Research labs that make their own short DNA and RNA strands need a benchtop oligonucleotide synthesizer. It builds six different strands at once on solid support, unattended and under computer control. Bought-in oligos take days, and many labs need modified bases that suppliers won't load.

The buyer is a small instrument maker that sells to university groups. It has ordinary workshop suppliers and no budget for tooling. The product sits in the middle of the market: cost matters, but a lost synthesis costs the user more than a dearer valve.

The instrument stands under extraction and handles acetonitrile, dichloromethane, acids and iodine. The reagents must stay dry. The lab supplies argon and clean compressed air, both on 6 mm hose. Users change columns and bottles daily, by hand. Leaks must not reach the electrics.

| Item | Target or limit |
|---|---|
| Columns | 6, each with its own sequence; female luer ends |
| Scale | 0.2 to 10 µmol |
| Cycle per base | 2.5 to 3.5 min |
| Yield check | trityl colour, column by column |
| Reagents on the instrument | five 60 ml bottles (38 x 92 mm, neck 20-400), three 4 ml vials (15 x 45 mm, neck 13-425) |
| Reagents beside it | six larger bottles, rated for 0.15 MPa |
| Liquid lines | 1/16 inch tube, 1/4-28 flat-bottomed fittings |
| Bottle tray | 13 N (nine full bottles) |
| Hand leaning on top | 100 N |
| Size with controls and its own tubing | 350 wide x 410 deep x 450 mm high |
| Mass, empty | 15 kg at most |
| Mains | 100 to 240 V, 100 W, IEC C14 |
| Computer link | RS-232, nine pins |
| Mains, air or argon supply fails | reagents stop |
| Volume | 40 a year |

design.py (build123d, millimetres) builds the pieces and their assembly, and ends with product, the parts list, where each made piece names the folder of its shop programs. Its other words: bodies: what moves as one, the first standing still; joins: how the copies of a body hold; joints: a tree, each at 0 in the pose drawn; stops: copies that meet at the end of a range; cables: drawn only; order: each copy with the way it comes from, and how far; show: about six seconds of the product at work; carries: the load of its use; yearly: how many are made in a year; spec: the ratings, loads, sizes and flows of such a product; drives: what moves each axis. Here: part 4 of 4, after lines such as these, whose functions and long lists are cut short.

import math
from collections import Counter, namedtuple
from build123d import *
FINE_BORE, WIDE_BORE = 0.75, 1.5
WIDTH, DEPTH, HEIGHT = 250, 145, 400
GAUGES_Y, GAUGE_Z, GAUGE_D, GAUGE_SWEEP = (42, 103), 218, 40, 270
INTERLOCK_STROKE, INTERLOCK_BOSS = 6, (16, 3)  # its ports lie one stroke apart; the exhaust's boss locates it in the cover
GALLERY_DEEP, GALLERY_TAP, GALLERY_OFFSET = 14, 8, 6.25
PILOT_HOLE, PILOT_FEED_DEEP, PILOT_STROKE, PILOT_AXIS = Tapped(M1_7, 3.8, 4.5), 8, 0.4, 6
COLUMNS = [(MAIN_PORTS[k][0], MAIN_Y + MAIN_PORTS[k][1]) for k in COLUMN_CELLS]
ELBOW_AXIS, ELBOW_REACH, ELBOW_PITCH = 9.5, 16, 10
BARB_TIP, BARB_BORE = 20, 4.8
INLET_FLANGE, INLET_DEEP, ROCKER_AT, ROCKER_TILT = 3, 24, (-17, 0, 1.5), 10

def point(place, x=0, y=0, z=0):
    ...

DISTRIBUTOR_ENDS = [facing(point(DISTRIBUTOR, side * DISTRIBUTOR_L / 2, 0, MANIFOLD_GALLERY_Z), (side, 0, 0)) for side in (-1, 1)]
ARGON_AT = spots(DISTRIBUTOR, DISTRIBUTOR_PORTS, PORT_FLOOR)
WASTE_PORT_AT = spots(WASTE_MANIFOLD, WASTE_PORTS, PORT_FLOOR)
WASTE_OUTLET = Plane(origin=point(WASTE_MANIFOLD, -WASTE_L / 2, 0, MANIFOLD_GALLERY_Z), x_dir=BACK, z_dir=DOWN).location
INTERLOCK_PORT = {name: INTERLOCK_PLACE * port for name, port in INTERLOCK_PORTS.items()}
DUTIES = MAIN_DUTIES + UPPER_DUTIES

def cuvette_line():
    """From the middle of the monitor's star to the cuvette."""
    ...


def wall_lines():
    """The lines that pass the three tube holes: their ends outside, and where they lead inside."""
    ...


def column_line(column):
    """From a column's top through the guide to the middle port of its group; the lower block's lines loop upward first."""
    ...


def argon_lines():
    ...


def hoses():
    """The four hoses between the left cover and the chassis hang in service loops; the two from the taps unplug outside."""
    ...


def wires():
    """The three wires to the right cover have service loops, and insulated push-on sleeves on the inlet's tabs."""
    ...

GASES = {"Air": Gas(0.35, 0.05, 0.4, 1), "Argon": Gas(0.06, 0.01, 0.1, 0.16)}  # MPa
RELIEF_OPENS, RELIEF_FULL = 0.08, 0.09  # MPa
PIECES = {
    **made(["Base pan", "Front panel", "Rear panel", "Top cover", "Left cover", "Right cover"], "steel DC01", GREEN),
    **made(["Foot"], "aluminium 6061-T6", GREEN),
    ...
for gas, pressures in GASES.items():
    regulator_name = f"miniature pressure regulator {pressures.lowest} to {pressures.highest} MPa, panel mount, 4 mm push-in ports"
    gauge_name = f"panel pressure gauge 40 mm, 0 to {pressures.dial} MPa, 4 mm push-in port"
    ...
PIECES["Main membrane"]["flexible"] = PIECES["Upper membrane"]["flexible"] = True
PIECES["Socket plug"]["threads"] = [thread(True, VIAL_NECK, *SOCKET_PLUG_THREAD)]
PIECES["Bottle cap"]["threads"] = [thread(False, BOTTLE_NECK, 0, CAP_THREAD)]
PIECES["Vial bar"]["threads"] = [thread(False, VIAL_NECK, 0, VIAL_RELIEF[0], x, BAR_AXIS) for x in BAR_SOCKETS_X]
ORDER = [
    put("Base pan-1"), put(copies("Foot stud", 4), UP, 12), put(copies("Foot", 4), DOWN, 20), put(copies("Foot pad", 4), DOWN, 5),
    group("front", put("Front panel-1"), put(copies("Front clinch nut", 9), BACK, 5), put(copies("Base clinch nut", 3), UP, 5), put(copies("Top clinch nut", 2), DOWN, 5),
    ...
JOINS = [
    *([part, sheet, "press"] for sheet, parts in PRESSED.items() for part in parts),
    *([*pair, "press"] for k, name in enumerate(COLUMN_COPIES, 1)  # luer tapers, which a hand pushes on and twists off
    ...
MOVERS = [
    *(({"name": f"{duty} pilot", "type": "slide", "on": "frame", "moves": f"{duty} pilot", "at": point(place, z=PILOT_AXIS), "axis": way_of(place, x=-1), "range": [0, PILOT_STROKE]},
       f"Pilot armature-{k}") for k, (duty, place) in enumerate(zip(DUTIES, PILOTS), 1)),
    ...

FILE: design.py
CASES = {"Pilot armature": "Pilot valve", "Interlock spool": "Interlock valve", "Air needle": "Air gauge", "Argon needle": "Argon gauge", "Ball valve handle": "Ball valve", "Mains rocker": "Mains inlet"}
STOPS = [{"joint": joint["name"], "at": end, "between": [copy, "-".join((CASES[copy.split("-")[0]], copy.split("-")[1]))]} for joint, copy in MOVERS for end in joint.get("range", ())]


def dose(seconds, *open_now):
    """One step of the cycle: these valves open, and all others shut."""
    return {"move": {f"{duty} pilot": PILOT_STROKE * (duty in open_now) for duty in DUTIES}, "seconds": seconds}


ALL_COLUMNS, ALL_OUTLETS = ([f"{duty} {k}" for k in range(1, 7)] for duty in ("column", "outlet"))
READING = {gas: round(GAUGE_SWEEP * pressures.working / pressures.dial) for gas, pressures in GASES.items()}
THROUGH = [*ALL_COLUMNS, *ALL_OUTLETS, "top waste"]
SHOW = [
    {"move": {"mains switch": 2 * ROCKER_TILT, "air knob": 540, "air needle": READING["Air"]}, "seconds": 0.8},
    {"move": {"argon interlock": INTERLOCK_STROKE}, "seconds": 0.2},  # the air has shut the cells, and now opens the argon's way to the taps
    dose(0.3, *DUTIES),  # every pilot is tried while the bottles have no pressure
    dose(0.2),
    {"move": {"argon knob": 270, "argon needle": READING["Argon"], "reagent tap": 90, "amidite tap": 90}, "seconds": 0.8},
    {"light": True, "seconds": 0.2},
    dose(0.3, "deblock", *THROUGH),
    dose(0.3, "deblock", "column 1", "monitor 1", "monitor waste"),
    dose(0.2, "solvent", "column 1", "monitor 1", "monitor waste"),
    dose(0.3, "gas", "column 1", "monitor 1", "monitor waste"),
    dose(0.3, "solvent", "waste"),
    *(step for base, column, outlet in zip("ACGTAG", ALL_COLUMNS, ALL_OUTLETS) for step in (dose(0.2, "activator", base, column, outlet, "top waste"), dose(0.1, "solvent", "waste"))),
    dose(0.3, "cap A", "cap B", *THROUGH),
    dose(0.3, "oxidiser", *THROUGH),
    dose(0.3, "solvent", *THROUGH),
    dose(0.3, "top gas", *ALL_OUTLETS, *ALL_COLUMNS, "waste"),
    dose(0.2),
]

product = {
    "name": "Six-column DNA/RNA synthesizer",
    "yearly": 40,
    "pieces": PIECES,
    "bodies": {"frame": ["Base pan-1"], **{joint["moves"]: [copy] for joint, copy in MOVERS}},
    "joins": JOINS,
    "joints": [joint for joint, _ in MOVERS],
    "stops": STOPS,
    "drives": [{"joint": f"{duty} pilot", "by": [f"Pilot valve-{k}", f"Pilot armature-{k}"], "rated": 1, "peak": 1.5, "speed": 40, "brake": False} for k, duty in enumerate(DUTIES, 1)],
    # Mains, 100 to 240 V, 1.2 A: inlet with two-pole switch and T3.15 A fuse, brown and blue wires to the supply; earth to the bolt in the right cover, the rear panel's stud and the supply.
    # 24 V, 4.5 A: supply, red and black wires to the controller. Each of the 40 pilot coils draws 42 mA, 1.7 A in all, through a 2N7002 of
    #   its own: a 26-way ribbon to the main valve board, a 10-way ribbon to each upper one. The valve boards hold a flyback diode for each coil.
    # 5 V, 0.5 A: converter on the controller, for the microcontroller, the shift registers.
    # The pressure sensor takes 24 V and returns 1 to 5 V on a three-core cable. RS-232 runs on three cores to the rear socket.
    #   Each of the five small plugs fits one header only: LED JST XH two-way, sensor XH three-way, RS-232 PH three-way, argon switch PH four-way.
    # Air comes in at the lower rear inlet, and argon at the upper one. The relief valve on the argon regulator guards all glass, and each tap vents its bottles.
    # Six reagent bottles, rated for 0.15 MPa and no taller than 210 mm, stand outside on the same bench, each on a liquid port and a gas port of the rear manifold. Their gas lines are of 1/8 inch tube,
    #   1 m long at most, and open both ways, so that the relief valve and the tap reach them. The two rear barbs take hoses
    #   to the waste vessel, and the interlock's barb one to the extraction. These bottles and hoses, the gas supplies, the waste vessel, the mains cord and the computer are left out
    # There is no stop button: the mains switch cuts the coils, and the air then shuts every cell. Only air holds the cells shut, so it goes on first and off last.
    #   If the compressor stops, the inlet's non-return valve keeps the air in the galleries, and the controller stops firing pilots and warns when the sensor falls to 0.3 MPa.
    #   If an air hose bursts, the non-return valve at the main block keeps the air over the reagents' cells.
    #   If the argon falls to 0.1 MPa ahead of its regulator, the argon switch makes the controller shut every cell.
    #   All argon passes the interlock valve between its regulator and the taps, and the main block's air hose passes that valve's pilot port. At 0.2 MPa of air,
    #   while the cells are still shut, its spring cuts the argon and vents every bottle and vial, with or without mains.
    "cables": [*wall_lines(), *map(column_line, range(len(COLUMNS))), *argon_lines(), cuvette_line(), *hoses(), *wires()],
    "order": ORDER,
    "show": SHOW,
    "carries": [{"on": ["Tray floor-1"], "newtons": 13}],
    "spec": {
        "size": [None, None, HEIGHT + 4],  # with the heads of the top screws
        "grams": 12000,
        "volts": 230, "watts": 100,
        "loads": [{"in": "Main valve block-1", "bar": 4}, *({"in": copy, "bar": round(10 * RELIEF_FULL, 1)} for copy in ("Distributor-1", "Bottle-1"))],
        "flows": [
            *({"of": "argon", "bar": round(10 * RELIEF_FULL, 1), "in": point(INTERLOCK_PORT[source], z=1 - GALLERY_TAP), "out": point(INTERLOCK_PORT[sink], z=1 - GALLERY_TAP),
               "open": {"argon interlock": at}, "shut": {"argon interlock": INTERLOCK_STROKE - at}, "bore": WIDE_BORE}
              for source, sink, at in (("inlet", "outlet", INTERLOCK_STROKE), ("outlet", "exhaust", 0))),
            {"of": "argon", "bar": round(10 * RELIEF_FULL, 1), "in": point(DISTRIBUTOR_ENDS[0], z=-GALLERY_TAP), "out": point(ARGON_AT[-1], z=-1), "bore": 1},
            {"of": "acetonitrile", "bar": round(10 * RELIEF_FULL, 1), "in": point(WASTE_PORT_AT[-1], z=-1), "out": point(WASTE_OUTLET, BARB_TIP / 2, 0, ELBOW_AXIS), "bore": 1},
        ],
    },
}
